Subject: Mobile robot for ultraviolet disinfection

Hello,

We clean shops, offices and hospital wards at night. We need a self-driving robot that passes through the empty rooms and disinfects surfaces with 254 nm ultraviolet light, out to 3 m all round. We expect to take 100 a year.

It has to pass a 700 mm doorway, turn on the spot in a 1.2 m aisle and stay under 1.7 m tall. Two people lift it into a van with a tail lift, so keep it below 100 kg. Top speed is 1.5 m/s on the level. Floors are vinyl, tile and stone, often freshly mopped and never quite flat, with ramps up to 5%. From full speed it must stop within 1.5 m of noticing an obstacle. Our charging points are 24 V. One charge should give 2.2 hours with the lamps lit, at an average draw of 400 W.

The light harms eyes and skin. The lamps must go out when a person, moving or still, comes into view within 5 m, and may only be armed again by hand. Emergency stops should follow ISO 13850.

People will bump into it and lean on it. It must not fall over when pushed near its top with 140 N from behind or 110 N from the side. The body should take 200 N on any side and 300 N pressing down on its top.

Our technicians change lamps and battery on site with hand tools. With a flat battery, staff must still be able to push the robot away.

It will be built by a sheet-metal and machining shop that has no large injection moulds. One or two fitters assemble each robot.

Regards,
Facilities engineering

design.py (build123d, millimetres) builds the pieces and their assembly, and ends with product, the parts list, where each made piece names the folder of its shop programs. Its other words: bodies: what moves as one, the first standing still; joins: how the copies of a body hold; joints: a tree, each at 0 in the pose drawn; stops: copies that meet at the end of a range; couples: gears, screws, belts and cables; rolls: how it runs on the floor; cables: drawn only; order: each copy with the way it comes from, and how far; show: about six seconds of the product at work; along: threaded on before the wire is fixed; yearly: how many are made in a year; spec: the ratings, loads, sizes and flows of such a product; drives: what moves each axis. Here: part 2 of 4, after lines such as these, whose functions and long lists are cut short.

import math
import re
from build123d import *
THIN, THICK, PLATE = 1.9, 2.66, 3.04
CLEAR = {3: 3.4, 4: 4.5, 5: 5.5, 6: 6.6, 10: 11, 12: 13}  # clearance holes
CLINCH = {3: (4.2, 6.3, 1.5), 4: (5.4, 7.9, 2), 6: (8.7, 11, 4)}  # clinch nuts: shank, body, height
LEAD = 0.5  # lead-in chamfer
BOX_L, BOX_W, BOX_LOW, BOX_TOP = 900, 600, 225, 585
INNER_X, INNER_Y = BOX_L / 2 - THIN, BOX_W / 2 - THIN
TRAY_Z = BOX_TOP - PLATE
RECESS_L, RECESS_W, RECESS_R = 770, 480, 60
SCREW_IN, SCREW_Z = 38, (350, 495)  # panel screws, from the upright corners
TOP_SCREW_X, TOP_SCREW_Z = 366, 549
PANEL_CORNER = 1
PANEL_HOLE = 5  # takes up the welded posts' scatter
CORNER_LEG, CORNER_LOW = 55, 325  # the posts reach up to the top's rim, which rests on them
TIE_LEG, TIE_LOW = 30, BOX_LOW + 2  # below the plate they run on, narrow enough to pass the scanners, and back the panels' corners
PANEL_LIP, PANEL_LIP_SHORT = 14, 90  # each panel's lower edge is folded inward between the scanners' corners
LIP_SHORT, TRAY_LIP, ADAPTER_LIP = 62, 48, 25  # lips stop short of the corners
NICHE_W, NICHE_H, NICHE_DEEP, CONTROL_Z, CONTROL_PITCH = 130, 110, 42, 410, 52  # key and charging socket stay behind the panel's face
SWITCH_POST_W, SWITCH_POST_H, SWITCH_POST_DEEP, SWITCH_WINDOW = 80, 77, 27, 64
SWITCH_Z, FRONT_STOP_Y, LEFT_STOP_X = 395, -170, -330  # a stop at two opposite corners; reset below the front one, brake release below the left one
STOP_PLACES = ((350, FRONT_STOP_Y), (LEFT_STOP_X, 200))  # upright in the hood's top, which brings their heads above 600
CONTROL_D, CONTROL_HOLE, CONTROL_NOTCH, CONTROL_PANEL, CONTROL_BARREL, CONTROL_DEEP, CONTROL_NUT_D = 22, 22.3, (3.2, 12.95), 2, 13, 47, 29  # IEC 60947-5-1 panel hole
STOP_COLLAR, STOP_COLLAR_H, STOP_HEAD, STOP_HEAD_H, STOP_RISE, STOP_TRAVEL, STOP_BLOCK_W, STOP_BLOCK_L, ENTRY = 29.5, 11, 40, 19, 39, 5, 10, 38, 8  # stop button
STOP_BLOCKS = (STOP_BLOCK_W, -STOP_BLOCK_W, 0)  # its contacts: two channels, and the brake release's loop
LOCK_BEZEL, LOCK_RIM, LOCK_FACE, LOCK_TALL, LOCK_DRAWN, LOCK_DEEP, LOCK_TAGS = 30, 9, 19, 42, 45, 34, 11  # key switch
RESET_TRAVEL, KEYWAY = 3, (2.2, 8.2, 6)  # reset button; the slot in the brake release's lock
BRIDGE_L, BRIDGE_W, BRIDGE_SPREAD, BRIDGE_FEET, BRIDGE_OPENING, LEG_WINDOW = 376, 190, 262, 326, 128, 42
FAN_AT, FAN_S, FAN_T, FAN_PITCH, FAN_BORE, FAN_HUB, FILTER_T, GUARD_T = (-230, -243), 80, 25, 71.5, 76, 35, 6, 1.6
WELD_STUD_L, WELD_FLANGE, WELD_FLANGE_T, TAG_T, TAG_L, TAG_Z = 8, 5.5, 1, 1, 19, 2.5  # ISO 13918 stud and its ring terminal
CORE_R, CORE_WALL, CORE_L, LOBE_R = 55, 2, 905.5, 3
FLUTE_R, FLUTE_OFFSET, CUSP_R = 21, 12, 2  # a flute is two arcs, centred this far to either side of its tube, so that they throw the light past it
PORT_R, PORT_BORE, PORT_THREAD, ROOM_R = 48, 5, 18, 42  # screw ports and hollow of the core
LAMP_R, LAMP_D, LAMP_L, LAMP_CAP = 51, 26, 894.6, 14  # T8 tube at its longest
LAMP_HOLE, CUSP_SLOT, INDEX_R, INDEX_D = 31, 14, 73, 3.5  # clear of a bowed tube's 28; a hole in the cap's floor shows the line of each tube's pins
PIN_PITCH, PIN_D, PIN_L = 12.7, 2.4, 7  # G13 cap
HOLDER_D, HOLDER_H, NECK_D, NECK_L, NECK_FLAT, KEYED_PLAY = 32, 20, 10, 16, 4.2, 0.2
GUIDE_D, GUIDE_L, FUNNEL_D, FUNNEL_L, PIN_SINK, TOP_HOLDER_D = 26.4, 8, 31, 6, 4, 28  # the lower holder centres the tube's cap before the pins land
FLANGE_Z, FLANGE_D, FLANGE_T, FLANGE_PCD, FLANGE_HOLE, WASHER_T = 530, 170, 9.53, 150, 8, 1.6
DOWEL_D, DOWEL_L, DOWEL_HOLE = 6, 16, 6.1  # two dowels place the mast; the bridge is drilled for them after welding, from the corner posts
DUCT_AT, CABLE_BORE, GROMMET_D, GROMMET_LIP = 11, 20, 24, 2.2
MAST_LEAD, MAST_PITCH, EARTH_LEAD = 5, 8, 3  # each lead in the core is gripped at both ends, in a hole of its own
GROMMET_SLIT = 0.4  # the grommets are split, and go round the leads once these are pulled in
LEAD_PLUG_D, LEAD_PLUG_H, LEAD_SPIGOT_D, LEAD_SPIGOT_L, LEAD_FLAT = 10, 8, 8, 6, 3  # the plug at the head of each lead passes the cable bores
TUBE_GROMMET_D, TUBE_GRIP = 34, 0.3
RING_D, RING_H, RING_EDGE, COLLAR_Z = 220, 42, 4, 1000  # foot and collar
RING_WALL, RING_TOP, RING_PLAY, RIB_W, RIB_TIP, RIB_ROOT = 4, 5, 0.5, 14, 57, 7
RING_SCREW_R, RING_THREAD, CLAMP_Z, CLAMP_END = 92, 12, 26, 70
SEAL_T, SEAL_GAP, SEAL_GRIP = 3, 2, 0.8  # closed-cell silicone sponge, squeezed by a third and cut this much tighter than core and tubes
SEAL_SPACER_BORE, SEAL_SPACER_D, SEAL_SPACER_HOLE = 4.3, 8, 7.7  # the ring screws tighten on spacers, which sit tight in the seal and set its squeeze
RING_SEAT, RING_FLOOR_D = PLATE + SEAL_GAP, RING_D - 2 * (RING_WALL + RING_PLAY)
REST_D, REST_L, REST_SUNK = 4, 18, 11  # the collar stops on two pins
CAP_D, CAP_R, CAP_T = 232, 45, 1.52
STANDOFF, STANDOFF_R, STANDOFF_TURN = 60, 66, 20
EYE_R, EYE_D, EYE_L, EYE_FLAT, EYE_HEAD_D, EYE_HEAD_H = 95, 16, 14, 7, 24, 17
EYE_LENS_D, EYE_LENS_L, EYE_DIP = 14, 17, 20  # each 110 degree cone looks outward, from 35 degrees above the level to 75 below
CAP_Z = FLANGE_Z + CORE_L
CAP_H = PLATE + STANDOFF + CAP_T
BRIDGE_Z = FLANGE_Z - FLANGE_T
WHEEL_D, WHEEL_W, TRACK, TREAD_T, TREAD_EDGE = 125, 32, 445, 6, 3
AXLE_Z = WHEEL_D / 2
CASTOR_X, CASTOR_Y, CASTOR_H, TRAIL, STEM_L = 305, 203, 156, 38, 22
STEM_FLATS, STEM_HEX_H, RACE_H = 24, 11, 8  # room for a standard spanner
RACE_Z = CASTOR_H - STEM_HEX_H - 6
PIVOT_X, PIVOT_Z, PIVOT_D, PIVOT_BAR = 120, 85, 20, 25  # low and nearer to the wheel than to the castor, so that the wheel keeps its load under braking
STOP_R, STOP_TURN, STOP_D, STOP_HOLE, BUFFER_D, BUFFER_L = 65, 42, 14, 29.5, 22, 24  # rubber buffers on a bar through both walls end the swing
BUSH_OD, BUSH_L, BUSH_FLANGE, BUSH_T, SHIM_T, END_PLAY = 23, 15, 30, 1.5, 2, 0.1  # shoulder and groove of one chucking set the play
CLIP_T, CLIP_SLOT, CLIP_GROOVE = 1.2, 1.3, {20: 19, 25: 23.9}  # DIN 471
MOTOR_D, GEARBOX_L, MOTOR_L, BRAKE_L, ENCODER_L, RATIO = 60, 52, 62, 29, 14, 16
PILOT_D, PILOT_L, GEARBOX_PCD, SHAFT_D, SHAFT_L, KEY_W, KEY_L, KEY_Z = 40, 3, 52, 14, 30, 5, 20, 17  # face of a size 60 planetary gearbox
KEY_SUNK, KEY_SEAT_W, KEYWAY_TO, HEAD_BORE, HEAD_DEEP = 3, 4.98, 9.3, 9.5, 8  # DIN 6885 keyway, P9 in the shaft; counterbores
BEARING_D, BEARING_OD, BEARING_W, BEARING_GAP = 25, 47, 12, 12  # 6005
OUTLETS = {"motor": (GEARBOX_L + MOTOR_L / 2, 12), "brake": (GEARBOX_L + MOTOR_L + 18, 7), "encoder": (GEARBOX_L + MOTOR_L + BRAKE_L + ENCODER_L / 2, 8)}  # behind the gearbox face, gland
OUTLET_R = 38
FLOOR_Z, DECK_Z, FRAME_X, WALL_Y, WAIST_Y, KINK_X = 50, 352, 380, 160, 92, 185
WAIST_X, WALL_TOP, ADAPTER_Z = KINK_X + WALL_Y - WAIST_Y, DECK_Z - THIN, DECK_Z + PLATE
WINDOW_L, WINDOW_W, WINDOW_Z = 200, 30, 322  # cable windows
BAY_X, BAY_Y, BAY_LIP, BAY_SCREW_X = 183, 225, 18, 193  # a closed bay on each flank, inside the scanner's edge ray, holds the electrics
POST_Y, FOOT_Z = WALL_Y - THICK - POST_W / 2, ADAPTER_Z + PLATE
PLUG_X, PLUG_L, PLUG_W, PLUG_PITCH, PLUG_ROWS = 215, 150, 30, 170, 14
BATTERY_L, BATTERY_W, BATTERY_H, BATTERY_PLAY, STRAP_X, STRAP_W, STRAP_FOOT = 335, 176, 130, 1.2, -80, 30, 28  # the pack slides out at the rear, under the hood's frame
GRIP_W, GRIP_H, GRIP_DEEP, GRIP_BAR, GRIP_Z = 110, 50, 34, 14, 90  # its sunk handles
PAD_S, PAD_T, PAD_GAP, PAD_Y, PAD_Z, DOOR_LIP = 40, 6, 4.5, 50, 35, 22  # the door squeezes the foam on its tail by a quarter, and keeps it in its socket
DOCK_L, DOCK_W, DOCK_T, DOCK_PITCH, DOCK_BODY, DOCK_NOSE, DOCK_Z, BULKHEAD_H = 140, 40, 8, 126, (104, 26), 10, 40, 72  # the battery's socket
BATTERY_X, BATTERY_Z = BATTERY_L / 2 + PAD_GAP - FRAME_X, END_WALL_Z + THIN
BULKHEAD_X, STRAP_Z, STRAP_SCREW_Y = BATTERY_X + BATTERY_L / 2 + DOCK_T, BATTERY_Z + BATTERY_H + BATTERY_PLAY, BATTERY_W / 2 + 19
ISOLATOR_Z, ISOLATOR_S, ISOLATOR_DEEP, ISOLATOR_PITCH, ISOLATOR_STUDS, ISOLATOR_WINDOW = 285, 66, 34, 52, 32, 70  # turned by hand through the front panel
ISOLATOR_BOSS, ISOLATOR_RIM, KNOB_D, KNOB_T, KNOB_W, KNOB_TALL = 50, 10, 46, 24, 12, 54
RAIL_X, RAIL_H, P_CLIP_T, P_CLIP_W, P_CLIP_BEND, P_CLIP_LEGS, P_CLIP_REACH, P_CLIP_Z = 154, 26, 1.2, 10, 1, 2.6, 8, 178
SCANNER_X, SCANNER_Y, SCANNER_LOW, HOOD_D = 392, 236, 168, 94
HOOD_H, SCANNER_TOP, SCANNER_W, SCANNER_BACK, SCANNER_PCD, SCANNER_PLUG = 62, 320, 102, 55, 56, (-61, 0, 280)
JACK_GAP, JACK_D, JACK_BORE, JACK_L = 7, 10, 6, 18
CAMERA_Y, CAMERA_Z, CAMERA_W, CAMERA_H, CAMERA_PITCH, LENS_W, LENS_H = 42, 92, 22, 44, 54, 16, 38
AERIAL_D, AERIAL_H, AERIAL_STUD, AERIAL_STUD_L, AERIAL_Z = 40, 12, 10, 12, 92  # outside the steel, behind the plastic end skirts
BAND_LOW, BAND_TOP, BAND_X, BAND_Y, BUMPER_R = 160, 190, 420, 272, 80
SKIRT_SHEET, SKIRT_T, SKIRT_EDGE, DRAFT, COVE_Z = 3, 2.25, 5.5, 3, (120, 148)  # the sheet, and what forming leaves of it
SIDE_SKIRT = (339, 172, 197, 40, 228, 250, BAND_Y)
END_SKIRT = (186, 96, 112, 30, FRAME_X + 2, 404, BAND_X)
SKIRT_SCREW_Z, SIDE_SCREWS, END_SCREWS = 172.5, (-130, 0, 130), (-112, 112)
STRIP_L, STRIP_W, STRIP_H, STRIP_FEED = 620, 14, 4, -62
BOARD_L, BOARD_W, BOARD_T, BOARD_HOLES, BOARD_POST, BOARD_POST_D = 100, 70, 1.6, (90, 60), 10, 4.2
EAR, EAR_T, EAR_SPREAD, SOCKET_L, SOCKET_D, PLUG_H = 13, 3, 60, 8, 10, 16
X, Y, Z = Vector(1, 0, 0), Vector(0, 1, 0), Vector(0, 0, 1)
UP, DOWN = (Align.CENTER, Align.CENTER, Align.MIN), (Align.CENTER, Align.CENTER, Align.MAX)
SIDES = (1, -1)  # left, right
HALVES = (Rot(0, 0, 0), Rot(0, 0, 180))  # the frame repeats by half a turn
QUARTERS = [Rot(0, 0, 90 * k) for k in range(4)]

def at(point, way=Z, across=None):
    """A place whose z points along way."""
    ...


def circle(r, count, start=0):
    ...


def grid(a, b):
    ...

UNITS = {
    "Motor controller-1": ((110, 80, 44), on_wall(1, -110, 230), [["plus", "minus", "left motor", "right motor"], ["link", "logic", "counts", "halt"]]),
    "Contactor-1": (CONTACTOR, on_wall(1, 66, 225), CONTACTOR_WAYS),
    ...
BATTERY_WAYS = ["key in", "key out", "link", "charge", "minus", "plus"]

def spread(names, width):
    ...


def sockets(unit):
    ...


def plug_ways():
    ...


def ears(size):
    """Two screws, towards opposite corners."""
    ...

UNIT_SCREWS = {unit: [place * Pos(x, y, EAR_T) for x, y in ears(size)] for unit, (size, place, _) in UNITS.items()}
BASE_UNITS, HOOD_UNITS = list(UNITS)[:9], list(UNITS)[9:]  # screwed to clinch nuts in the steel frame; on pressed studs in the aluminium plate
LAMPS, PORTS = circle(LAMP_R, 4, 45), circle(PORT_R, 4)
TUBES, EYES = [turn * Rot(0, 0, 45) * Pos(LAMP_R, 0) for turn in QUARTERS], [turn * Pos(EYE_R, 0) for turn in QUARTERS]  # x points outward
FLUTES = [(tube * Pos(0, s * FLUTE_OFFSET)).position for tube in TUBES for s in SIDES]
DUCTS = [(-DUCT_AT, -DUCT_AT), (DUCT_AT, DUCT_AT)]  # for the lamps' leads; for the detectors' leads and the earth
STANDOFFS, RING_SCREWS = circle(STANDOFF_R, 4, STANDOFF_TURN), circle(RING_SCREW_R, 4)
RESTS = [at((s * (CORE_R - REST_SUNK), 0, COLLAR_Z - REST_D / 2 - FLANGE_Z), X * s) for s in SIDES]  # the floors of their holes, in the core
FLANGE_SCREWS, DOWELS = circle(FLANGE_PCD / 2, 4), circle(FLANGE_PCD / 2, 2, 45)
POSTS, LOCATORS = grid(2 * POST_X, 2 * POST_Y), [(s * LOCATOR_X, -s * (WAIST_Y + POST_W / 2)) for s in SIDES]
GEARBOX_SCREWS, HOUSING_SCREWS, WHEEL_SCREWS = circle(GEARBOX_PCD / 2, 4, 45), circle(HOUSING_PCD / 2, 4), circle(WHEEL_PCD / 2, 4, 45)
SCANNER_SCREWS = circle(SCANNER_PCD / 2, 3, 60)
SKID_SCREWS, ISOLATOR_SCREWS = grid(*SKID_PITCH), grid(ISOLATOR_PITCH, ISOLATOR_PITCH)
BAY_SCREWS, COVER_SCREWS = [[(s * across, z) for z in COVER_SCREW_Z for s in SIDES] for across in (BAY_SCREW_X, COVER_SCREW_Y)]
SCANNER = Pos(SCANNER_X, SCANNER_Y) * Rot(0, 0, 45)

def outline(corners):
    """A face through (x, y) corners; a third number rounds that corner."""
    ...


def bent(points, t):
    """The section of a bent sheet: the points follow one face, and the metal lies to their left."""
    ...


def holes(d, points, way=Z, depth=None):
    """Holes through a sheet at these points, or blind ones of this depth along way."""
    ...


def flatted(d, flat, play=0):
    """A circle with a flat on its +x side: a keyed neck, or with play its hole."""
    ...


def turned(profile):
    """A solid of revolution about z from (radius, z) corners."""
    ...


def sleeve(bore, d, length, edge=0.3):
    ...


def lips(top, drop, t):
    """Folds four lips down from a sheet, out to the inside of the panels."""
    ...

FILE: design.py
def make_corner_post():
    """About the corner of the panels' inner faces."""
    with BuildPart() as post:
        with BuildSketch(Plane.XY.offset(TIE_LOW)):
            add(bent([(0, -CORNER_LEG), (0, 0), (-CORNER_LEG, 0)], PLATE))
        extrude(amount=TRAY_Z - TIE_LOW)
        with BuildSketch(Plane.XZ, Plane.YZ):
            with Locations((-TIE_LEG, CORNER_LOW)):
                RectangleRounded(CORNER_LEG, CORNER_LOW, 6, align=Align.MAX)
        extrude(amount=PLATE, both=True, mode=Mode.SUBTRACT)
        holes(CLINCH[4][0], [(THIN - SCREW_IN, 0, z) for z in SCREW_Z], Y)
        holes(CLINCH[4][0], [(0, THIN - SCREW_IN, z) for z in SCREW_Z], X)
    return post.part


LEG_RISE = Vector(0, (BRIDGE_W - BRIDGE_SPREAD) / 2, BRIDGE_Z - FOOT_Z).normalized()
LEG_WINDOWS = [turn * at(Vector(0, BRIDGE_SPREAD / 2, FOOT_Z) + LEG_RISE * LEG_WINDOW, LEG_RISE.cross(X)) for turn in HALVES]  # for the lamps' leads


def make_mast_bridge():
    """A hat with splayed legs, whose feet the deck bolts clamp straight to the frame's posts."""
    half = [(BRIDGE_FEET / 2, FOOT_Z), (BRIDGE_SPREAD / 2, FOOT_Z), (BRIDGE_W / 2, BRIDGE_Z)]
    with BuildPart() as bridge:
        with BuildSketch(Plane.YZ):
            add(bent(half + [(-y, z) for y, z in half[::-1]], PLATE))
        extrude(amount=BRIDGE_L / 2, both=True)
        with BuildSketch(*[Plane(place) for place in LEG_WINDOWS]):
            SlotOverall(WINDOW_L, WINDOW_W)
        extrude(amount=2 * PLATE, both=True, mode=Mode.SUBTRACT)
        holes(BRIDGE_OPENING, [(0, 0, BRIDGE_Z)])
        holes(CLINCH[6][0], [(*p, BRIDGE_Z) for p in FLANGE_SCREWS])
        holes(DOWEL_HOLE, [(*p, BRIDGE_Z) for p in DOWELS])
        holes(CLEAR[10], [(*p, FOOT_Z) for p in POSTS])
    return bridge.part


def niche(width, height, deep, keyed, *plain):
    """A back with two sides and a roof, which closes a panel's window from behind. Its controls stand on x = 0, at these (y, z)."""
    y, front, top = width / 2, deep - THIN - 1, ADAPTER_Z + height
    with BuildPart() as part:
        with BuildSketch(Plane.XY.offset(ADAPTER_Z)):
            add(bent([(front, y), (-THIN, y), (-THIN, -y), (front, -y)], THIN))
        extrude(amount=height - 2 * THIN)
        with BuildSketch(Plane.XZ):  # roof
            add(bent([(front, top), (-THIN, top), (-THIN, top - 10)], THIN))
        extrude(amount=y - 3 * THIN, both=True)
        holes(CONTROL_HOLE, [(0, *p) for p in (keyed, *plain)], X)
        with Locations((0, *keyed)):  # keeps the switch from turning
            Box(3 * THIN, *CONTROL_NOTCH, align=UP, mode=Mode.SUBTRACT)
    return part.part


def make_control_niche():
    return niche(NICHE_W, NICHE_H, NICHE_DEEP, (CONTROL_PITCH / 2, CONTROL_Z), (-CONTROL_PITCH / 2, CONTROL_Z))


def make_switch_post():
    return niche(SWITCH_POST_W, SWITCH_POST_H, SWITCH_POST_DEEP, (0, SWITCH_Z))


def panel(length, screws, window=False, switch_at=None):
    """Lies on its inner face; y is the height above the floor."""
    with BuildPart() as sheet:
        with BuildSketch():
            with Locations((0, (BOX_LOW + TRAY_Z) / 2)):
                RectangleRounded(length, TRAY_Z - BOX_LOW, PANEL_CORNER)
            with Locations((0, BOX_LOW)):  # a relief at each end of the lip
                Rectangle(length - 2 * (PANEL_LIP_SHORT - THIN), 6 * THIN, mode=Mode.SUBTRACT)
            if window:  # to key, charging socket and battery isolator
                with Locations((0, CONTROL_Z)):
                    RectangleRounded(NICHE_W - 12, NICHE_H - 20, 10, mode=Mode.SUBTRACT)
                with Locations((0, ISOLATOR_Z)):
                    Circle(ISOLATOR_WINDOW / 2, mode=Mode.SUBTRACT)
        extrude(amount=THIN)
        with BuildSketch(Plane.YZ):
            add(bent([(BOX_LOW + 4 * THIN, THIN), (BOX_LOW, THIN), (BOX_LOW, THIN - PANEL_LIP)], THIN))
        extrude(amount=length / 2 - PANEL_LIP_SHORT, both=True)
        holes(PANEL_HOLE, screws)
        if switch_at:
            holes(SWITCH_WINDOW, [(switch_at, SWITCH_Z)])
    return sheet.part


SIDE_PANEL_SCREWS = [(s * (BOX_L / 2 - SCREW_IN), z) for z in SCREW_Z for s in SIDES] + [(s * TOP_SCREW_X, TOP_SCREW_Z) for s in SIDES]
END_PANEL_SCREWS = [(s * (BOX_W / 2 - SCREW_IN), z) for z in SCREW_Z for s in SIDES]


def make_side_panel():
    return panel(BOX_L, SIDE_PANEL_SCREWS)


def make_left_panel():
    return panel(BOX_L, SIDE_PANEL_SCREWS, switch_at=-LEFT_STOP_X)


def make_rear_panel():
    return panel(2 * INNER_Y - 0.4, END_PANEL_SCREWS)


def make_front_panel():
    return panel(2 * INNER_Y - 0.4, END_PANEL_SCREWS, window=True, switch_at=FRONT_STOP_Y)


def make_top_tray():
    with BuildPart() as tray:
        with BuildSketch(Plane.XY.offset(TRAY_Z)):
            RectangleRounded(2 * INNER_X - 6 * THIN, 2 * INNER_Y - 6 * THIN, 3)
            add(mast_opening(2 * RING_PLAY), mode=Mode.SUBTRACT)  # backs the foot's seal
        extrude(amount=-THIN)
        lips(TRAY_Z, TRAY_LIP, THIN)
        holes(CLEAR[4], [(*p, TRAY_Z) for p in RING_SCREWS])
        holes(CONTROL_HOLE, [(*p, TRAY_Z) for p in STOP_PLACES])
        holes(CLINCH[4][0], [(*p, TOP_SCREW_Z) for p in grid(2 * TOP_SCREW_X, 2 * INNER_Y)], Y)
    return tray.part


def make_top_rim():
    """Bonded on the tray, it covers the panels' edges; its window makes the shallow recess."""
    with BuildPart() as rim:
        with BuildSketch():
            RectangleRounded(BOX_L, BOX_W, PANEL_CORNER)
            RectangleRounded(RECESS_L, RECESS_W, RECESS_R, mode=Mode.SUBTRACT)
        extrude(amount=PLATE)
    return rim.part


# ================================================================ Mast
def core_outline(grow=0):
    """Round, with a reflecting flute behind each tube; the flute's two arcs meet in a cusp."""
    with BuildSketch() as section:
        Circle(CORE_R + grow)
        with Locations(*FLUTES):
            Circle(FLUTE_R - grow, mode=Mode.SUBTRACT)
        fillet([v for v in section.vertices() if abs(math.hypot(v.X, v.Y) - CORE_R - grow) < 1e-3 and min(abs(v.X), abs(v.Y)) > 1], LOBE_R + grow)
        fillet([v for v in section.vertices() if abs(abs(v.X) - abs(v.Y)) < 1e-3], CUSP_R + grow)
    return section.sketch


def core_section():
    """A web parts the hollow into two ducts, which keep lamp voltage and signals apart."""
    with BuildSketch() as ducts:
        Circle(ROOM_R)
        with Locations(*FLUTES):
            Circle(FLUTE_R + CORE_WALL, mode=Mode.SUBTRACT)
        Rectangle(2 * CORE_R, CORE_WALL, rotation=-45, mode=Mode.SUBTRACT)
        fillet([v for v in ducts.vertices() if abs(abs(v.X) - abs(v.Y)) < CORE_WALL or abs(math.hypot(v.X, v.Y) - ROOM_R) < 1e-3 and min(abs(v.X), abs(v.Y)) > 1], 1.5)
    with BuildSketch() as section:
        add(core_outline())
        add(ducts.sketch, mode=Mode.SUBTRACT)
        with Locations(*PORTS):
            Circle(PORT_BORE / 2, mode=Mode.SUBTRACT)
    return section.sketch


def mast_opening(play):
    """The way for core and tubes through a plate; slots take out the thin webs between them."""
    with BuildSketch() as opening:
        add(core_outline(play))
        with Locations(*TUBES):
            Circle(LAMP_HOLE / 2)
            Rectangle(LAMP_HOLE, CUSP_SLOT, align=(Align.MAX, Align.CENTER))
    return opening.sketch


def make_core():
    with BuildPart() as core:
        extrude(core_section(), amount=CORE_L, dir=Z)
        holes(6, PORTS, Z, PORT_THREAD)
        holes(6, [(*p, CORE_L) for p in PORTS], -Z, PORT_THREAD)
        with Locations(*RESTS):
            Cylinder(REST_D / 2, REST_L, align=UP, mode=Mode.SUBTRACT)
    return core.part


def make_mast_flange():
    with BuildPart() as flange:
        with BuildSketch():
            Circle(FLANGE_D / 2)
            with Locations(*TUBES):  # the flats set each holder's pins on a radius
                add(flatted(NECK_D, NECK_FLAT, KEYED_PLAY), mode=Mode.SUBTRACT)
        extrude(amount=FLANGE_T)
        holes(CABLE_BORE, DUCTS)
        holes(CLEAR[6], PORTS)
        holes(FLANGE_HOLE, FLANGE_SCREWS)
        holes(DOWEL_D, DOWELS)
    return flange.part


def ring_pocket():
    """The hollow of foot and collar, between four ribs. Two carry set screws; the two opposite bear on the core and centre the ring."""
    with BuildSketch() as pocket:
        Circle(RING_D / 2 - RING_WALL)
        with Locations(*[turn * Pos(tip + RING_D / 4, 0) for turn, tip in zip(QUARTERS, (RIB_TIP, RIB_TIP, CORE_R, CORE_R))]):
            SlotOverall(RING_D / 2, RIB_W, mode=Mode.SUBTRACT)
        fillet([v for v in pocket.vertices() if math.hypot(v.X, v.Y) > RING_SCREW_R and min(abs(v.X), abs(v.Y)) < RIB_W], RIB_ROOT)
    return pocket.sketch


def make_mast_ring():
    """Serves as foot and as collar; it is clamped to the core by two set screws, and touches the tubes only with its seal."""
    with BuildPart() as ring:
        Cylinder(RING_D / 2, RING_H, align=UP)
        fillet(ring.edges().group_by(Axis.Z)[-1], RING_EDGE)
        holes(RING_D - 2 * RING_WALL, [(0, 0)], Z, RING_SEAT)  # seat of floor and seal
        extrude(ring_pocket(), amount=RING_H - RING_TOP, dir=Z, mode=Mode.SUBTRACT)
        extrude(Pos(0, 0, RING_H) * mast_opening(RING_PLAY), amount=RING_TOP + LEAD, dir=-Z, mode=Mode.SUBTRACT)
        holes(4, [(*p, RING_SEAT) for p in RING_SCREWS], Z, RING_THREAD)
        holes(3.3, [(*p, RING_SEAT) for p in RING_SCREWS], Z, RING_THREAD + 3)
        for way in (X, Y):  # set screws
            holes(6, [way * CORE_R + Z * CLAMP_Z], way, RING_D)
            holes(CLEAR[6], [way * CLAMP_END + Z * CLAMP_Z], way, RING_D)
    return ring.part


def make_ring_floor():
    with BuildPart() as floor:
        Cylinder(RING_FLOOR_D / 2, PLATE, align=UP)
        extrude(mast_opening(2 * RING_PLAY), amount=PLATE, dir=Z, mode=Mode.SUBTRACT)
        holes(CLEAR[4], RING_SCREWS)
    return floor.part


def make_ring_seal():
    """Hugs core and tubes: in the foot it keeps liquid out of the hood, in the collar it steadies the glass."""
    with BuildPart() as seal:
        Cylinder(RING_FLOOR_D / 2, SEAL_T, align=UP)
        extrude(core_outline(-SEAL_GRIP), amount=SEAL_T, dir=Z, mode=Mode.SUBTRACT)
        holes(LAMP_D - 2 * SEAL_GRIP, LAMPS)
        holes(SEAL_SPACER_HOLE, RING_SCREWS)
    return seal.part


def make_cap_floor():
    with BuildPart() as floor:
        with BuildSketch():
            Circle(CAP_D / 2 - CAP_T - 0.8)
            with Locations(*EYES):  # the flats aim each detector outward
                add(flatted(EYE_D, EYE_FLAT, KEYED_PLAY), mode=Mode.SUBTRACT)
        extrude(amount=PLATE)
        holes(CABLE_BORE, DUCTS)
        holes(LAMP_HOLE, LAMPS)
        holes(INDEX_D, circle(INDEX_R, 4, 45))
        holes(CLEAR[6], PORTS)
        holes(CLEAR[4], STANDOFFS)
    return floor.part


def make_cap():
    """Its crown lies on z = 0 and its mouth opens to +z, as on the mandrel."""
    r = CAP_D / 2
    with BuildPart() as cap:
        add(turned([(0, -CAP_T), (r, -CAP_T, CAP_R), (r, CAP_H - CAP_T), (r - CAP_T, CAP_H - CAP_T), (r - CAP_T, 0, CAP_R - CAP_T), (0, 0)]))
        holes(CLEAR[4], [(x, -y) for x, y in STANDOFFS])
    return cap.part


# ================================================================ Boards
def bare_board():
    with BuildPart() as board:
        with BuildSketch():
            Rectangle(BOARD_L, BOARD_W)
        extrude(amount=BOARD_T)
        holes(3.2, grid(*BOARD_HOLES))
    return board.part


def make_power_board():
    return bare_board()


def make_lamp_board():
    return bare_board()


# ================================================================ Bought: gearmotor with brake and encoder; z = 0 is its face
MOTOR_Z, BRAKE_Z, ENCODER_Z = -GEARBOX_L, -GEARBOX_L - MOTOR_L, -GEARBOX_L - MOTOR_L - BRAKE_L
CARRIER_Z = -24


def outlet(name):
    back, d = OUTLETS[name]
    with Locations(at((OUTLET_R, 0, -back), X)):
        Cylinder(d / 2, 14, align=DOWN)


def make_gearbox_case():
    r = MOTOR_D / 2
    with BuildPart() as case:
        add(turned([(8.6, PILOT_L), (PILOT_D / 2 - LEAD, PILOT_L), (PILOT_D / 2 - 0.01, PILOT_L - LEAD), (PILOT_D / 2 - 0.01, 0), (r - LEAD, 0), (r, -LEAD), (r, MOTOR_Z),
                    (12, MOTOR_Z), (12, MOTOR_Z + 3.8), (22, MOTOR_Z + 3.8), (22, -14), (8.6, -14)]))
        holes(5, GEARBOX_SCREWS, -Z, 10)
    return case.part


def make_gearbox_output():
    """Planet carrier and keyed shaft."""
    r = SHAFT_D / 2
    with BuildPart() as output:
        add(turned([(0, SHAFT_L), (r - LEAD, SHAFT_L), (r, SHAFT_L - LEAD), (r, 4), (8.5, 4), (8.5, -14.2), (21, -14.2), (21, MOTOR_Z + 4), (6.5, MOTOR_Z + 4), (6.5, CARRIER_Z), (0, CARRIER_Z)]))
        with BuildSketch(Plane.YZ.offset(r - KEY_SUNK)):
            with Locations((0, KEY_Z)):
                SlotOverall(KEY_L, KEY_SEAT_W, rotation=90)
        extrude(amount=KEY_W, mode=Mode.SUBTRACT)
    return output.part


def make_motor_stator():
    r = MOTOR_D / 2
    with BuildPart() as stator:
        add(turned([(4.05, MOTOR_Z), (r - 1, MOTOR_Z), (r, MOTOR_Z - 1), (r, BRAKE_Z + 1), (r - 1, BRAKE_Z), (4.05, BRAKE_Z), (4.05, BRAKE_Z + 8), (15.5, BRAKE_Z + 8), (15.5, MOTOR_Z - 8), (4.05, MOTOR_Z - 8)]))
        outlet("motor")
    return stator.part


def make_motor_rotor():
    """Magnet rotor on its shaft, with the sun pinion in front."""
    return turned([(0, CARRIER_Z - 1), (6, CARRIER_Z - 1), (6, MOTOR_Z + 0.2), (4, MOTOR_Z + 0.2), (4, MOTOR_Z - 8.2), (15, MOTOR_Z - 8.2), (15, BRAKE_Z + 8.2), (4, BRAKE_Z + 8.2), (4, ENCODER_Z - 9), (0, ENCODER_Z - 9)])


def make_brake_body():
    with BuildPart() as body:
        add(turned([(23, BRAKE_Z), (28, BRAKE_Z), (28, ENCODER_Z), (7.5, ENCODER_Z), (7.5, BRAKE_Z - 5.3), (23, BRAKE_Z - 5.3)]))
        outlet("brake")
    return body.part


def make_brake_disc():
    return turned([(4, BRAKE_Z - 0.15), (21, BRAKE_Z - 0.15), (21, BRAKE_Z - 5.15), (7, BRAKE_Z - 5.15), (7, BRAKE_Z - 10), (4, BRAKE_Z - 10)])


def make_encoder_case():
    with BuildPart() as case:
        add(turned([(20, ENCODER_Z), (27, ENCODER_Z), (27, ENCODER_Z - ENCODER_L, 2), (0, ENCODER_Z - ENCODER_L), (0, ENCODER_Z - 10), (20, ENCODER_Z - 10)]))
        outlet("encoder")
    return case.part


def make_encoder_disc():
    return turned([(4, ENCODER_Z - 2), (7, ENCODER_Z - 2), (7, ENCODER_Z - 7), (18, ENCODER_Z - 7), (18, ENCODER_Z - 8), (4, ENCODER_Z - 8)])


# ================================================================ Bought: castor; z = 0 is the floor under its swivel
def make_castor_stem():
    with BuildPart() as stem:
        add(turned([(0, CASTOR_H + STEM_L), (5, CASTOR_H + STEM_L), (6, CASTOR_H + STEM_L - 1), (6, RACE_Z), (13, RACE_Z), (13, RACE_Z - RACE_H), (0, RACE_Z - RACE_H)]))
        with BuildSketch(Plane.XY.offset(CASTOR_H)):
            RegularPolygon(STEM_FLATS / 2, 6, major_radius=False)
        extrude(amount=-STEM_HEX_H)
    return stem.part


def make_castor_fork():
    top, r = CASTOR_H - STEM_HEX_H - 0.1, 22
    with BuildPart() as fork:
        with BuildSketch(Plane.XZ):  # the legs sweep back from the head to the axle
            add(outline([(r, top), (-r - 6, top, 14), (-TRAIL - 34, AXLE_Z - 26, 24), (-TRAIL + 24, AXLE_Z - 26, 24), (r, top - 38, 40)]))
        extrude(amount=r, both=True)
        with BuildSketch():
            add(outline([(r, r, r - 0.5), (-120, r), (-120, -r), (r, -r, r - 0.5)]))
        extrude(amount=top, mode=Mode.INTERSECT)
        with Locations(at((-TRAIL, 0, AXLE_Z), Y)):
            Cylinder(WHEEL_D / 2 + 2, WHEEL_W + 2, mode=Mode.SUBTRACT)
            Cylinder(4, 2 * r)
            with Locations((0, 0, r), (0, 0, -r)):  # axle heads
                Cylinder(8, 2)
        holes(12.1, [(0, 0, top)], -Z, 8)
        holes(26.1, [(0, 0, RACE_Z + 0.05)], -Z, RACE_H + 0.1)  # swivel race
    return fork.part


def make_castor_centre():
    half = [(4.05, WHEEL_W / 2 + 0.9), (12, WHEEL_W / 2 + 0.9), (14, WHEEL_W / 2 - 1), (46, WHEEL_W / 2 - 2), (47, WHEEL_W / 2), (52, WHEEL_W / 2)]
    return turned(half + [(r, -z) for r, z in half[::-1]])


def make_castor_tyre():
    return turned([(52, -WHEEL_W / 2), (WHEEL_D / 2, -WHEEL_W / 2, 8), (WHEEL_D / 2, WHEEL_W / 2, 8), (52, WHEEL_W / 2)])


# ================================================================ Bought: sensors, lamps and electrics
def make_scanner_housing():
    r, low = SCANNER_W / 2, SCANNER_LOW + HOOD_H
    with BuildPart() as housing:
        with BuildSketch(Plane.XY.offset(low)):
            add(outline([(r, r, r), (-SCANNER_BACK, r, 8), (-SCANNER_BACK, -r, 8), (r, -r, r)]))
        extrude(amount=SCANNER_TOP - low)
        with Locations(SCANNER_PLUG):
            Cylinder(8, 26, align=UP)
        holes(5, [(*p, SCANNER_TOP) for p in SCANNER_SCREWS], -Z, 10)
    return housing.part


def make_scanner_window():
    r = HOOD_D / 2
    return turned([(0, SCANNER_LOW), (r, SCANNER_LOW, 3), (r, SCANNER_LOW + 12), (r - 3, SCANNER_LOW + 14), (r + 2, SCANNER_LOW + HOOD_H), (0, SCANNER_LOW + HOOD_H)])


def make_jack_screw():
    return turned(sleeve(JACK_BORE, JACK_D, JACK_L))


def make_camera():
    with BuildPart() as camera:
        with BuildSketch():
            SlotOverall(CAMERA_PITCH + 10, 12, rotation=90)
        extrude(amount=EAR_T)
        with BuildSketch():
            RectangleRounded(CAMERA_W, CAMERA_H, 4)
        extrude(amount=20)
        with BuildSketch():
            with Locations((0, -2)):
                SlotOverall(LENS_H, LENS_W, rotation=90)
        extrude(amount=END_SKIRT[5] - FRAME_X)
        holes(8, [(0, y, END_SKIRT[5] - FRAME_X) for y in (-13, -2, 9)], -Z, 1)  # lenses
        Cylinder(SOCKET_D / 2, SOCKET_L, align=DOWN)
        holes(CLEAR[3], [(0, s * CAMERA_PITCH / 2) for s in SIDES])
    return camera.part


def make_aerial():
    return turned([(0, AERIAL_H), (AERIAL_D / 2, AERIAL_H, 6), (AERIAL_D / 2, 0), (AERIAL_STUD / 2, 0), (AERIAL_STUD / 2, -AERIAL_STUD_L), (0, -AERIAL_STUD_L)])


def make_unit(unit, fins=0):
    """A unit's case, with two ears and its plugs in their sockets."""
    size = UNITS[unit][0]
    with BuildPart() as case:
        Box(*size, align=UP)
        fillet(case.edges().filter_by(Axis.Y), 2)
        if fins:
            with Locations((0, 0, size[2])):
                with GridLocations(size[0] / (fins + 1), 0, fins, 1):
                    Box(size[0] / (fins + 1) / 2, size[1], 4, align=DOWN, mode=Mode.SUBTRACT)
        with BuildSketch():
            with Locations(*[(x - math.copysign(3, x), y) for x, y in ears(size)]):
                RectangleRounded(EAR + 6, EAR, 2)
        extrude(amount=EAR_T)
        holes(CLEAR[4], ears(size))
        with Locations(*[at(p, Y) for p in sockets(unit).values()]):
            Cylinder(SOCKET_D / 2, SOCKET_L, align=UP)
    return case.part


def make_battery():
    with BuildPart() as battery:
        Box(BATTERY_L, BATTERY_W, BATTERY_H, align=UP)
        fillet(battery.edges(), 5)
        for s in SIDES:  # a handle is sunk in each end
            with Locations(at((s * BATTERY_L / 2, 0, GRIP_Z), X * s)):
                Box(GRIP_W, GRIP_H, GRIP_DEEP, align=DOWN, mode=Mode.SUBTRACT)
            with Locations(at((s * (BATTERY_L - GRIP_BAR - 2) / 2, 0, GRIP_Z), Y)):
                Cylinder(GRIP_BAR / 2, GRIP_W)
        with Locations(at((BATTERY_L / 2, 0, DOCK_Z), X)):  # its contacts lie in this pocket
            Box(DOCK_BODY[0] + 0.4, DOCK_BODY[1] + 0.4, DOCK_NOSE + 0.5, align=DOWN, mode=Mode.SUBTRACT)
    return battery.part


def make_battery_socket():
    """The battery plugs itself onto the nose and stops on the flange; z = 0 lies on the bulkhead."""
    with BuildPart() as socket:
        with BuildSketch():
            RectangleRounded(DOCK_L, DOCK_W, 4)
        extrude(amount=-DOCK_T)
        with BuildSketch(Plane.XY.offset(EAR_T)):
            RectangleRounded(*DOCK_BODY, 4)
        extrude(amount=-EAR_T - DOCK_T - DOCK_NOSE)
        chamfer(socket.edges().group_by(Axis.Z)[0], 3)
        with Locations(*[(x, 0, EAR_T) for x in spread(BATTERY_WAYS, DOCK_BODY[0]).values()]):
            Cylinder(SOCKET_D / 2, SOCKET_L, align=UP)
        holes(4, [(s * DOCK_PITCH / 2, 0) for s in SIDES], -Z, DOCK_T)
    return socket.part

def make_isolator_body():
    with BuildPart() as body:
        with BuildSketch():
            RectangleRounded(ISOLATOR_S, ISOLATOR_S, 6)
        extrude(amount=-ISOLATOR_DEEP)
        Cylinder(ISOLATOR_BOSS / 2, ISOLATOR_RIM, align=UP)
        chamfer(body.edges().group_by(Axis.Z)[-1], 1)
        holes(KNOB_W + 0.2, [(0, 0)], Z, ISOLATOR_RIM)
        holes(4, ISOLATOR_SCREWS, -Z, 8)
        with Locations(*[(s * ISOLATOR_STUDS / 2, 0, -ISOLATOR_DEEP) for s in SIDES]):  # studs under their boots
            Cylinder(8, SOCKET_L, align=DOWN)
    return body.part


def make_isolator_knob():
    r, low = KNOB_W / 2, ISOLATOR_RIM + 0.2
    with BuildPart() as knob:
        add(turned([(0, 0), (r, 0), (r, low), (KNOB_D / 2, low), (KNOB_D / 2, KNOB_T, 2), (0, KNOB_T)]))
        with BuildSketch(Plane.XY.offset(KNOB_T)):
            SlotOverall(KNOB_D - 5, KNOB_W, rotation=90)
        extrude(amount=KNOB_TALL - KNOB_T)
        fillet(knob.edges().group_by(Axis.Z)[-1], 2)
    return knob.part


def make_deck_plug():
    with BuildPart() as plug:
        with BuildSketch():
            RectangleRounded(PLUG_W + 10, PLUG_PITCH + 16, 4)
        extrude(amount=EAR_T)
        with BuildSketch():
            RectangleRounded(PLUG_W, PLUG_L, 3)
        extrude(amount=PLUG_H - 4, both=True)
        with Locations(*plug_ways().values()):
            Cylinder(SOCKET_D / 2, 2 * PLUG_H)
        holes(CLEAR[4], [(0, s * PLUG_PITCH / 2) for s in SIDES])
    return plug.part


def make_grommet(t):
    with BuildPart() as grommet:
        with BuildSketch(Plane.XY.offset(-t - 2), Plane.XY):
            SlotOverall(WINDOW_L + 6, WINDOW_W + 6)
        extrude(amount=2)
        with BuildSketch():
            SlotOverall(WINDOW_L, WINDOW_W)
        extrude(amount=-t)
        with BuildSketch():
            SlotOverall(WINDOW_L - 3, WINDOW_W - 3)
        extrude(amount=10, both=True, mode=Mode.SUBTRACT)
    return grommet.part


def grommet_profile(bore, hole, lip, t):
    a, b, c = bore / 2, hole / 2, lip / 2
    return [(a, -GROMMET_LIP), (c, -GROMMET_LIP, 0.9), (c, 0), (b, 0), (b, t), (c, t), (c, t + GROMMET_LIP, 0.9), (a, t + GROMMET_LIP)]


def make_round_grommet(t, bore=EARTH_LEAD, leads=grid(MAST_PITCH, MAST_PITCH)):
    """Slit from each hole out to its rim."""
    with BuildPart() as grommet:
        add(turned(grommet_profile(bore, CABLE_BORE, GROMMET_D, t)))
        if leads:
            holes(MAST_LEAD, leads)
        with Locations(*[Pos(x, y) * Rot(0, 0, math.degrees(math.atan2(y, x))) for x, y in [(0, 0), *leads]]):
            Box(GROMMET_D, GROMMET_SLIT, 2 * (t + GROMMET_D), align=(Align.MIN, Align.CENTER, Align.CENTER), mode=Mode.SUBTRACT)
    return grommet.part


def make_lead_plug():
    """Moulded on a mast lead's upper end, and keyed by a flat."""
    with BuildPart() as plug:
        add(turned([(0, 0), (LEAD_PLUG_D / 2, 0), (LEAD_PLUG_D / 2, LEAD_PLUG_H, 1.5), (0, LEAD_PLUG_H)]))
        extrude(flatted(LEAD_SPIGOT_D, LEAD_FLAT), amount=LEAD_SPIGOT_L, dir=-Z)
    return plug.part


def make_tube_grommet():
    return turned(grommet_profile(LAMP_D - 2 * TUBE_GRIP, LAMP_HOLE, TUBE_GROMMET_D, PLATE))


def make_stop_buffer():
    return turned(sleeve(STOP_D - 0.4, BUFFER_D, BUFFER_L, 1))


def make_p_clip(d):
    t, screw = P_CLIP_T, d / 2 + P_CLIP_REACH
    r, b, end = d / 2 + t / 2, P_CLIP_BEND + t / 2, screw + P_CLIP_W / 2  # to the middle of the band: the loop, the upper leg's bend
    loop, leg = r + t / 2, P_CLIP_LEGS - t / 2
    fall = math.degrees(math.asin((loop - leg - b) / (r + b)))
    bend = (r + b) * math.cos(math.radians(fall))
    with BuildPart() as clip:
        with BuildLine(Plane.XZ) as path:
            Line((end, t / 2), (0, t / 2))
            CenterArc((0, loop), r, -90, -270 - fall)
            CenterArc((bend, leg + b), b, 180 - fall, 90 + fall)
            Line((bend, leg), (end, leg))
        with BuildSketch(Plane((end, 0, t / 2), Y, -X)):
            Rectangle(P_CLIP_W, t)
        sweep(path=path.line)
        holes(4.4, [(screw, 0)])
        fillet(clip.edges().filter_by(Axis.Z).group_by(Axis.X)[-1], 0.4 * P_CLIP_W)
    return clip.part


def make_battery_pad():
    with BuildPart() as pad:
        Box(PAD_S, PAD_S, PAD_T, align=UP)
    return pad.part


def make_light_strip():
    with BuildPart() as strip:
        with BuildSketch(Plane.YZ):
            add(outline([(-STRIP_W, 0), (0, 0), (0, STRIP_H, 2), (-STRIP_W, STRIP_H, 2)]))
        extrude(amount=STRIP_L / 2, both=True)
    return strip.part


def make_lamp_tube():
    return turned([(LAMP_D / 2 - 1, LAMP_CAP), (LAMP_D / 2, LAMP_CAP), (LAMP_D / 2, LAMP_L - LAMP_CAP), (LAMP_D / 2 - 1, LAMP_L - LAMP_CAP)])


def make_lamp_cap():
    with BuildPart() as cap:
        add(turned([(0, 0), (LAMP_D / 2, 0, 1.5), (LAMP_D / 2, LAMP_CAP), (0, LAMP_CAP)]))
        with GridLocations(PIN_PITCH, 0, 2, 1):
            Cylinder(PIN_D / 2, PIN_L, align=DOWN)
    return cap.part


def pin_sockets():
    """G13, countersunk."""
    with Locations(*[(s * PIN_PITCH / 2, 0, HOLDER_H) for s in SIDES]):
        add(turned([(0, 0), (PIN_SINK / 2, 0), (PIN_D / 2, (PIN_D - PIN_SINK) / 2), (PIN_D / 2, -PIN_L - 1), (0, -PIN_L - 1)]), mode=Mode.SUBTRACT)


def make_lamp_holder():
    guide, top = HOLDER_H + GUIDE_L, HOLDER_H + GUIDE_L + FUNNEL_L
    with BuildPart() as holder:
        add(turned([(0, 0), (HOLDER_D / 2, 0), (HOLDER_D / 2, top), (FUNNEL_D / 2, top), (GUIDE_D / 2, guide), (GUIDE_D / 2, HOLDER_H), (0, HOLDER_H)]))
        extrude(flatted(NECK_D, NECK_FLAT), amount=NECK_L, dir=-Z)
        pin_sockets()
    return holder.part


def make_top_holder():
    """Is pushed on by hand at whatever angle and height the pins stand, and unplugs from its lead."""
    with BuildPart() as holder:
        add(turned([(0, 0), (TOP_HOLDER_D / 2, 0, 2), (TOP_HOLDER_D / 2, HOLDER_H, 1.5), (0, HOLDER_H)]))
        pin_sockets()
        extrude(Pos(PIN_PITCH / 2, 0) * flatted(LEAD_SPIGOT_D, LEAD_FLAT), amount=LEAD_SPIGOT_L, dir=Z, mode=Mode.SUBTRACT)  # the lead's socket
    return holder.part


def make_detector():
    """An angled head under the cap's rim; its lens looks along +x, a little downward."""
    dip = math.radians(EYE_DIP)
    with BuildPart() as detector:
        add(turned([(0, -EYE_HEAD_H), (EYE_HEAD_D / 2, -EYE_HEAD_H, 6), (EYE_HEAD_D / 2, 0), (0, 0)]))
        extrude(flatted(EYE_D, EYE_FLAT), amount=EYE_L, dir=Z)
        extrude(Pos(0, 0, EYE_L) * flatted(LEAD_SPIGOT_D, LEAD_FLAT), amount=LEAD_SPIGOT_L, dir=-Z, mode=Mode.SUBTRACT)  # the lead's socket
        with Locations(at((0, 0, -EYE_HEAD_H / 2), (math.cos(dip), 0, -math.sin(dip)))):
            add(turned([(0, 0), (EYE_LENS_D / 2, 0), (EYE_LENS_D / 2, EYE_LENS_L, 5), (0, EYE_LENS_L)]))
    return detector.part


def make_stop_body():
    with BuildPart() as body:
        Cylinder(STOP_COLLAR / 2, STOP_COLLAR_H, align=UP)
        fillet(body.edges().group_by(Axis.Z)[-1], 1.2)
        Cylinder(CONTROL_D / 2, CONTROL_BARREL, align=DOWN)
        with Locations((0, 0, STOP_COLLAR_H)):
            Cylinder(0.41 * CONTROL_D + 0.15, 2 * STOP_TRAVEL + 2, mode=Mode.SUBTRACT)  # the head's stem slides here
    return body.part


def make_stop_head():
    with BuildPart() as head:
        with Locations((0, 0, STOP_RISE)):
            Cylinder(STOP_HEAD / 2, STOP_HEAD_H, align=DOWN)
        fillet(head.edges().group_by(Axis.Z)[-1], STOP_HEAD_H / 2)
        fillet(head.edges().group_by(Axis.Z)[0], 1.5)
        with Locations((0, 0, STOP_COLLAR_H - 0.8)):
            Cylinder(0.41 * CONTROL_D, STOP_RISE - STOP_COLLAR_H - 2, align=UP)
        with BuildSketch(Plane.XY.offset(STOP_RISE)):  # arrows that show the way to turn
            for a in (0, 120, 240):
                SlotArc(CenterArc((0, 0), 0.19 * STOP_HEAD, a, 60), 0.035 * STOP_HEAD)
                with Locations(Pos(circle(0.19 * STOP_HEAD, 1, a)[0]) * Rot(0, 0, a + 30)):
                    RegularPolygon(0.07 * STOP_HEAD, 3)
        extrude(amount=-0.7, mode=Mode.SUBTRACT)
    return head.part


def make_control_nut():
    with BuildPart() as nut:
        with Locations((0, 0, -CONTROL_PANEL)):
            Cylinder(CONTROL_NUT_D / 2, 6, align=DOWN)
        holes(CONTROL_NUT_D / 10, circle(CONTROL_NUT_D / 2, 12))
        holes(CONTROL_D, [(0, 0)])
    return nut.part


def make_stop_contacts():
    with BuildPart() as contacts:
        with Locations((0, 0, -CONTROL_BARREL)):
            Box(STOP_COLLAR, STOP_COLLAR, 6, align=DOWN)  # coupling on the body's end
        fillet(contacts.edges().filter_by(Axis.Z), 2)
        with Locations((0, 0, -CONTROL_DEEP)):
            with GridLocations(STOP_BLOCK_W, 0, len(STOP_BLOCKS), 1):
                Box(STOP_BLOCK_W - 0.3, STOP_BLOCK_L, CONTROL_DEEP - CONTROL_BARREL - 6, align=UP)
        with Locations(*[(x, s * STOP_BLOCK_L / 2, ENTRY - CONTROL_DEEP) for x in STOP_BLOCKS for s in SIDES]):
            Box(4.5, 12, 4.5, mode=Mode.SUBTRACT)  # the wire goes in at the block's end
        with Locations(*[(x, s * (STOP_BLOCK_L / 2 - 5), -CONTROL_DEEP) for x in STOP_BLOCKS for s in SIDES]):
            Cylinder(3.25, 6, mode=Mode.SUBTRACT)
            with Locations((0, 0, 2.2)):
                Cylinder(2.75, 2.4)  # terminal screw, sunk
            with Locations((0, 0, 1)):
                Box(5.5, 1, 1.6, mode=Mode.SUBTRACT)
    return contacts.part


def make_switch_body(tags=SIDES):
    r = CONTROL_D / 2
    with BuildPart() as body:
        add(turned([(0, LOCK_RIM), (LOCK_BEZEL / 2, LOCK_RIM, 1.5), (LOCK_BEZEL / 2, 0), (r, 0), (r, -CONTROL_BARREL), (r - 1, -CONTROL_BARREL), (r - 1, -LOCK_DEEP), (0, -LOCK_DEEP)]))
        with Locations((0, r + 0.5)):
            Box(3, 2.4, 0.8 * CONTROL_PANEL, align=DOWN)  # lug that sits in the hole's notch
        holes(LOCK_FACE + 0.3, [(0, 0, 2)], Z, LOCK_RIM)
        with Locations(*[(0, s * LOCK_TAGS / 2, -LOCK_DEEP) for s in tags]):
            Cylinder(2.5, SOCKET_L, align=DOWN)
    return body.part


def make_lock_key():
    with BuildPart() as lock:
        with Locations((0, 0, 2)):
            Cylinder(LOCK_FACE / 2, LOCK_RIM - 0.5, align=UP)
        chamfer(lock.edges().group_by(Axis.Z)[-1], 0.6)
        with BuildSketch(Plane.YZ):
            with Locations((0, LOCK_RIM)):
                Rectangle(8, LOCK_TALL - LOCK_RIM - 12, align=(Align.CENTER, Align.MIN))
            with Locations((0, LOCK_TALL - 10)):
                RectangleRounded(24, 20, 7)
            with Locations((0, LOCK_TALL - 5)):
                Circle(2.5, mode=Mode.SUBTRACT)  # for a key ring
        extrude(amount=1, both=True)
    return lock.part


def make_reset_cap():
    return turned([(0, 2 + RESET_TRAVEL), (LOCK_FACE / 2, 2 + RESET_TRAVEL), (LOCK_FACE / 2, LOCK_RIM + RESET_TRAVEL, 1), (0, LOCK_RIM + RESET_TRAVEL)])


def make_release_lock():
    """The barrel, its key withdrawn."""
    with BuildPart() as lock:
        add(turned([(0, 2), (LOCK_FACE / 2, 2), (LOCK_FACE / 2, LOCK_RIM + 1, 0.6), (0, LOCK_RIM + 1)]))
        with Locations((0, 0, LOCK_RIM + 1)):
            Box(*KEYWAY, align=DOWN, mode=Mode.SUBTRACT)
    return lock.part


def make_charge_socket():
    r = CONTROL_D / 2
    with BuildPart() as socket:
        add(turned([(0, 5), (15, 5, 1.2), (15, 0), (r, 0), (r, -CONTROL_BARREL), (r - 1, -CONTROL_BARREL), (r - 1, -CONTROL_DEEP), (0, -CONTROL_DEEP)]))
        holes(17, [(0, 0, 5)], -Z, 2)
        holes(3, [(*p, 5) for p in circle(4.5, 3)], -Z, 14)
    return socket.part


def make_fan_frame():
    with BuildPart() as frame:
        with BuildSketch():
            RectangleRounded(FAN_S, FAN_S, 3.5)
            Circle(FAN_BORE / 2, mode=Mode.SUBTRACT)
        extrude(amount=FAN_T)
        with BuildSketch(Plane.XY.offset(FAN_T)):  # the motor hangs on four struts
            Circle(FAN_HUB / 2)
            Rectangle(FAN_S, 4)
            Rectangle(4, FAN_S)
        extrude(amount=-3)
        holes(4.3, grid(FAN_PITCH, FAN_PITCH), Z, FAN_T)
        Cylinder(1.5, FAN_T, align=UP)
        Cylinder(3, 1, align=UP)
    return frame.part


def make_fan_rotor():
    with BuildPart() as rotor:
        add(turned([(1.55, 1.1), (FAN_HUB / 2, 1.1, 1.5), (FAN_HUB / 2, FAN_T - 3.1), (1.55, FAN_T - 3.1)]))
        with Locations((0, 0, FAN_T / 2 - 1)):
            with PolarLocations(25, 7):
                Box(21, 20, 1.2, rotation=(45, 0, 0))
    return rotor.part


def make_fan_filter():
    with BuildPart() as cassette:
        with BuildSketch():
            RectangleRounded(FAN_S, FAN_S, 3.5)
            with Locations((0, -FAN_S / 2)):  # the mat slides out by this tab, with the fan in place
                RectangleRounded(30, 14, 3)
        extrude(amount=FILTER_T)
        with GridLocations(9, 9, 6, 6):  # the grid that carries the mat
            Box(7.5, 7.5, 3 * FILTER_T, mode=Mode.SUBTRACT)
        holes(4.3, grid(FAN_PITCH, FAN_PITCH))
    return cassette.part


def make_fan_guard():
    with BuildPart() as guard:
        with BuildSketch():
            for r in range(FAN_BORE // 2, 0, -8):
                Circle(r)
                Circle(r - GUARD_T, mode=Mode.SUBTRACT)
            for turn in (45, -45):
                Rectangle(FAN_PITCH * math.sqrt(2), GUARD_T, rotation=turn)
            with GridLocations(FAN_PITCH, FAN_PITCH, 2, 2):
                Circle(4)
        extrude(amount=GUARD_T)
        holes(CLEAR[4], grid(FAN_PITCH, FAN_PITCH))
    return guard.part


def make_earth_tag():
    with BuildPart() as tag:
        with BuildSketch():
            SlotCenterPoint((5, 0), (0, 0), 8)
        extrude(amount=TAG_T)
        with Locations(at((TAG_L, 0, TAG_Z), X)):
            Cylinder(2.4, 10, align=DOWN)
        holes(4.3, [(0, 0)])
    return tag.part


# ================================================================ Standard parts
def key_socket(d, top, depth):
    extrude(Plane.XY.offset(top) * Face(Wire.make_polygon(circle({3: 2, 4: 2.5, 5: 3, 6: 4, 8: 5, 10: 6}[d] / math.sqrt(3), 6))), amount=-depth, mode=Mode.SUBTRACT)


def shank(d, length):
    return [(0, -length), (0.39 * d, -length), (d / 2, 0.11 * d - length)]


def make_cap_screw(d, length):
    r = {3: 5.5, 4: 7, 5: 8.5, 6: 10, 10: 16}[d] / 2
    with BuildPart() as screw:
        add(turned(shank(d, length) + [(d / 2, 0), (r, 0), (r, 0.9 * d), (r - 0.1 * d, d), (0, d)]))
        extrude(Plane.XY.offset(d) * Face(Wire.make_polygon(circle({3: 2.5, 4: 3, 5: 4, 6: 5, 10: 8}[d] / math.sqrt(3), 6))), amount=-0.55 * d, mode=Mode.SUBTRACT)
    return screw.part


def make_button_screw(d, length):
    r, h = {3: 5.7, 4: 7.6, 5: 9.5, 6: 10.5, 10: 17.5}[d] / 2, 0.55 * d
    with BuildPart() as screw:
        add(turned(shank(d, length) + [(d / 2, 0), (r, 0), (r, 0.15 * h), (0.72 * r, 0.85 * h, 0.5 * d), (0.42 * r, h), (0, h)]))
        key_socket(d, h, 0.6 * h)
    return screw.part


def make_dowel(d, length):
    return turned([(0, 0), (0.4 * d, 0), (d / 2, 0.1 * d), (d / 2, length - 0.1 * d), (0.4 * d, length), (0, length)])


def make_set_screw(d, length):
    with BuildPart() as screw:
        add(turned(shank(d, length) + [(d / 2, 0), (0, 0)]))
        key_socket(d - 1, 0, 0.5 * d)
    return screw.part


def make_nut(d, flats, height, collar=0):
    with BuildPart() as nut:
        with BuildSketch():
            RegularPolygon(flats / 2, 6, major_radius=False)
        extrude(amount=height)
        if collar:
            Cylinder(0.46 * flats, height + collar, align=UP)
        holes(d, [(0, 0)], Z, height + collar)
    return nut.part


def make_washer(bore, d, t):
    return turned([(bore / 2, 0), (d / 2, 0), (d / 2, t), (bore / 2, t)])


def make_clinch_nut(d):
    neck, body, height = CLINCH[d]
    return turned([(d / 2, -0.9), (neck / 2, -0.9), (neck / 2, 0), (body / 2, 0), (body / 2, height), (d / 2, height)])


def make_stud(d, length):
    return turned([(0, 0), (d / 2, 0), (d / 2, length - 0.11 * d), (0.39 * d, length), (0, length)])


def make_weld_stud():
    return turned([(0, 0), (WELD_FLANGE / 2, 0), (WELD_FLANGE / 2, WELD_FLANGE_T), (2, WELD_FLANGE_T), (2, WELD_STUD_L - 0.4), (1.6, WELD_STUD_L), (0, WELD_STUD_L)])


def make_standoff():
    with BuildPart() as standoff:
        add(turned([(0, 0), (3.57, 0), (4.13, 0.56), (4.13, STANDOFF - 0.56), (3.57, STANDOFF), (0, STANDOFF)]))
        with BuildSketch():
            RegularPolygon(3.5, 6, major_radius=False, rotation=30)
        extrude(amount=STANDOFF, mode=Mode.INTERSECT)
        holes(4, [(0, 0, STANDOFF)], -Z, 10)
        holes(4, [(0, 0)], Z, 10)
    return standoff.part


def make_circlip(d, width, lug, gap):
    r = CLIP_GROOVE[d] / 2
    with BuildPart() as clip:
        with BuildSketch():
            with Locations((0, 0.2 * width)):
                Circle(r + 0.8 * width)
            Rectangle(gap + 8, r + lug, align=(Align.CENTER, Align.MAX))
            Circle(r + lug, mode=Mode.INTERSECT)
            Circle(r, mode=Mode.SUBTRACT)
            Rectangle(gap, d, align=(Align.CENTER, Align.MAX), mode=Mode.SUBTRACT)
        extrude(amount=CLIP_T)
        holes(2, [(s * (gap / 2 + 2), -math.sqrt((r + lug - 2) ** 2 - (gap / 2 + 2) ** 2)) for s in SIDES])
    return clip.part


def make_bush():
    r = PIVOT_D / 2 + 0.03
    return turned([(r, -BUSH_L), (BUSH_OD / 2 - 0.7, -BUSH_L), (BUSH_OD / 2, 1.2 - BUSH_L), (BUSH_OD / 2, 0), (BUSH_FLANGE / 2, 0), (BUSH_FLANGE / 2, BUSH_T), (r + LEAD, BUSH_T), (r, BUSH_T - LEAD)])


def make_key():
    with BuildPart() as key:
        with BuildSketch():
            SlotOverall(KEY_L, KEY_W)
        extrude(amount=KEY_W)
    return key.part


def make_inner_ring():
    return turned(sleeve(BEARING_D, 32, BEARING_W))


def make_outer_ring():
    """With its balls and seals."""
    r, w = BEARING_OD / 2, BEARING_W
    return turned([(16.05, 0.3), (20, 0.3), (20, 0), (r, 0, 0.6), (r, w, 0.6), (20, w), (20, w - 0.3), (16.05, w - 0.3)])


# ================================================================ Places
ENDS = (Rot(0, 0, -90), Rot(0, 0, 90))  # front, rear: what is drawn facing +y
CASTORS = [(CASTOR_X, CASTOR_Y), (CASTOR_X, -CASTOR_Y), (-CASTOR_X, CASTOR_Y), (-CASTOR_X, -CASTOR_Y)]
CAMERAS = [at((FRAME_X, s * CAMERA_Y, CAMERA_Z), X) for s in SIDES]
AERIALS = [turn * at((FRAME_X, 0, AERIAL_Z), X) for turn in HALVES]
NICHE = Pos(BOX_L / 2 - NICHE_DEEP, 0)
SWITCH_POSTS = [Pos(BOX_L / 2 - SWITCH_POST_DEEP, FRONT_STOP_Y), Pos(LEFT_STOP_X, BOX_W / 2 - SWITCH_POST_DEEP) * QUARTERS[1]]  # front, left
BUTTONS = [at((*p, TRAY_Z), Z, across) for p, across in zip(STOP_PLACES, (-Y, -X))]
RESET, RELEASE = [post * at((0, 0, SWITCH_Z), X) for post in SWITCH_POSTS]
KEY, CHARGE = [NICHE * at((0, s * CONTROL_PITCH / 2, CONTROL_Z), X) for s in SIDES]
CONTROL_NUT = Pos(0, 0, CONTROL_PANEL - THIN)
SIDE_PANELS = [at((0, s * INNER_Y, 0), Y * s, X * -s) for s in SIDES]
END_PANELS = [at((s * INNER_X, 0, 0), X * s, Y * s) for s in SIDES]
PANEL_SCREWS = [place * Pos(*p, THIN) for places, screws in ((SIDE_PANELS, SIDE_PANEL_SCREWS), (END_PANELS, END_PANEL_SCREWS)) for place in places for p in screws]
CORNERS = [Pos(i * INNER_X, j * INNER_Y) * turn for (i, j), turn in zip(((1, 1), (-1, 1), (-1, -1), (1, -1)), QUARTERS)]
STRIPS = [turn * Pos(0, SIDE_SKIRT[4], BAND_TOP) * Rot(-DRAFT, 0, 0) * Pos(0, BAND_Y - SIDE_SKIRT[4], 0) for turn in HALVES]
LAMP_Z = FLANGE_Z + HOLDER_H
LOW_HOLDERS = [tube * Pos(0, 0, FLANGE_Z) for tube in TUBES]
HIGH_HOLDERS = [tube * at((0, 0, LAMP_Z + LAMP_L + HOLDER_H), -Z) for tube in TUBES]
DETECTORS = [place * Pos(0, 0, CAP_Z) for place in EYES]
HOLDER_PLUGS, DETECTOR_PLUGS = [place * at((PIN_PITCH / 2, 0, 0), -Z) for place in HIGH_HOLDERS], [place * Pos(0, 0, EYE_L) for place in DETECTORS]
FRONT_COVER, BATTERY_DOOR = [at((s * FRAME_X, 0, 0), X * s, Y * s) for s in SIDES]
ISOLATOR, DOCK = FRONT_COVER * Pos(0, ISOLATOR_Z), at((BULKHEAD_X, 0, BATTERY_Z + DOCK_Z), X)
RINGS, SEALS, JACKS = (TRAY_Z, COLLAR_Z), (TRAY_Z, COLLAR_Z + PLATE), [turn * SCANNER * Pos(*p, SCANNER_TOP) for turn in HALVES for p in SCANNER_SCREWS]
FAN_Z = ADAPTER_Z + FILTER_T
WALLS, ARMS, FLANKS = ("Left wall-1", "Right wall-1"), ("Left arm-1", "Right arm-1"), ("Left panel-1", "Side panel-1")
# Screws into the frame, each with the sheet that carries its nut
UNIT_SEATS = [WALLS[0]] * 4 + [WALLS[1]] * 2 + ["Floor-1", "Floor-2", "Floor-2"]
CASE_FIXINGS = [(seat, place) for unit, seat in zip(BASE_UNITS, UNIT_SEATS) for place in UNIT_SCREWS[unit]]
STRAP_FIXINGS = [("Battery shelf-1", Pos(STRAP_X, s * STRAP_SCREW_Y, BATTERY_Z + THIN)) for s in SIDES]
SKID_FIXINGS = [("Floor-1" if x > 0 else "Floor-2", at((x, y, FLOOR_Z - THIN), -Z)) for x, y in SKID_SCREWS]
BAY_FIXINGS = [(f"Side shelf-{k}", turn * at((x, BAY_Y + THIN, z), Y)) for k, turn in enumerate(HALVES, 1) for x, z in BAY_SCREWS]
COVER_FIXINGS = [(WALLS[place.position.Y < 0], place) for place in [cover * Pos(*p, THIN) for cover in (FRONT_COVER, BATTERY_DOOR) for p in COVER_SCREWS]]
SIDE_FIXINGS = [(f"Side shelf-{k}", turn * at((x, BAND_Y, SKIRT_SCREW_Z), Y)) for k, turn in enumerate(HALVES, 1) for x in SIDE_SCREWS]
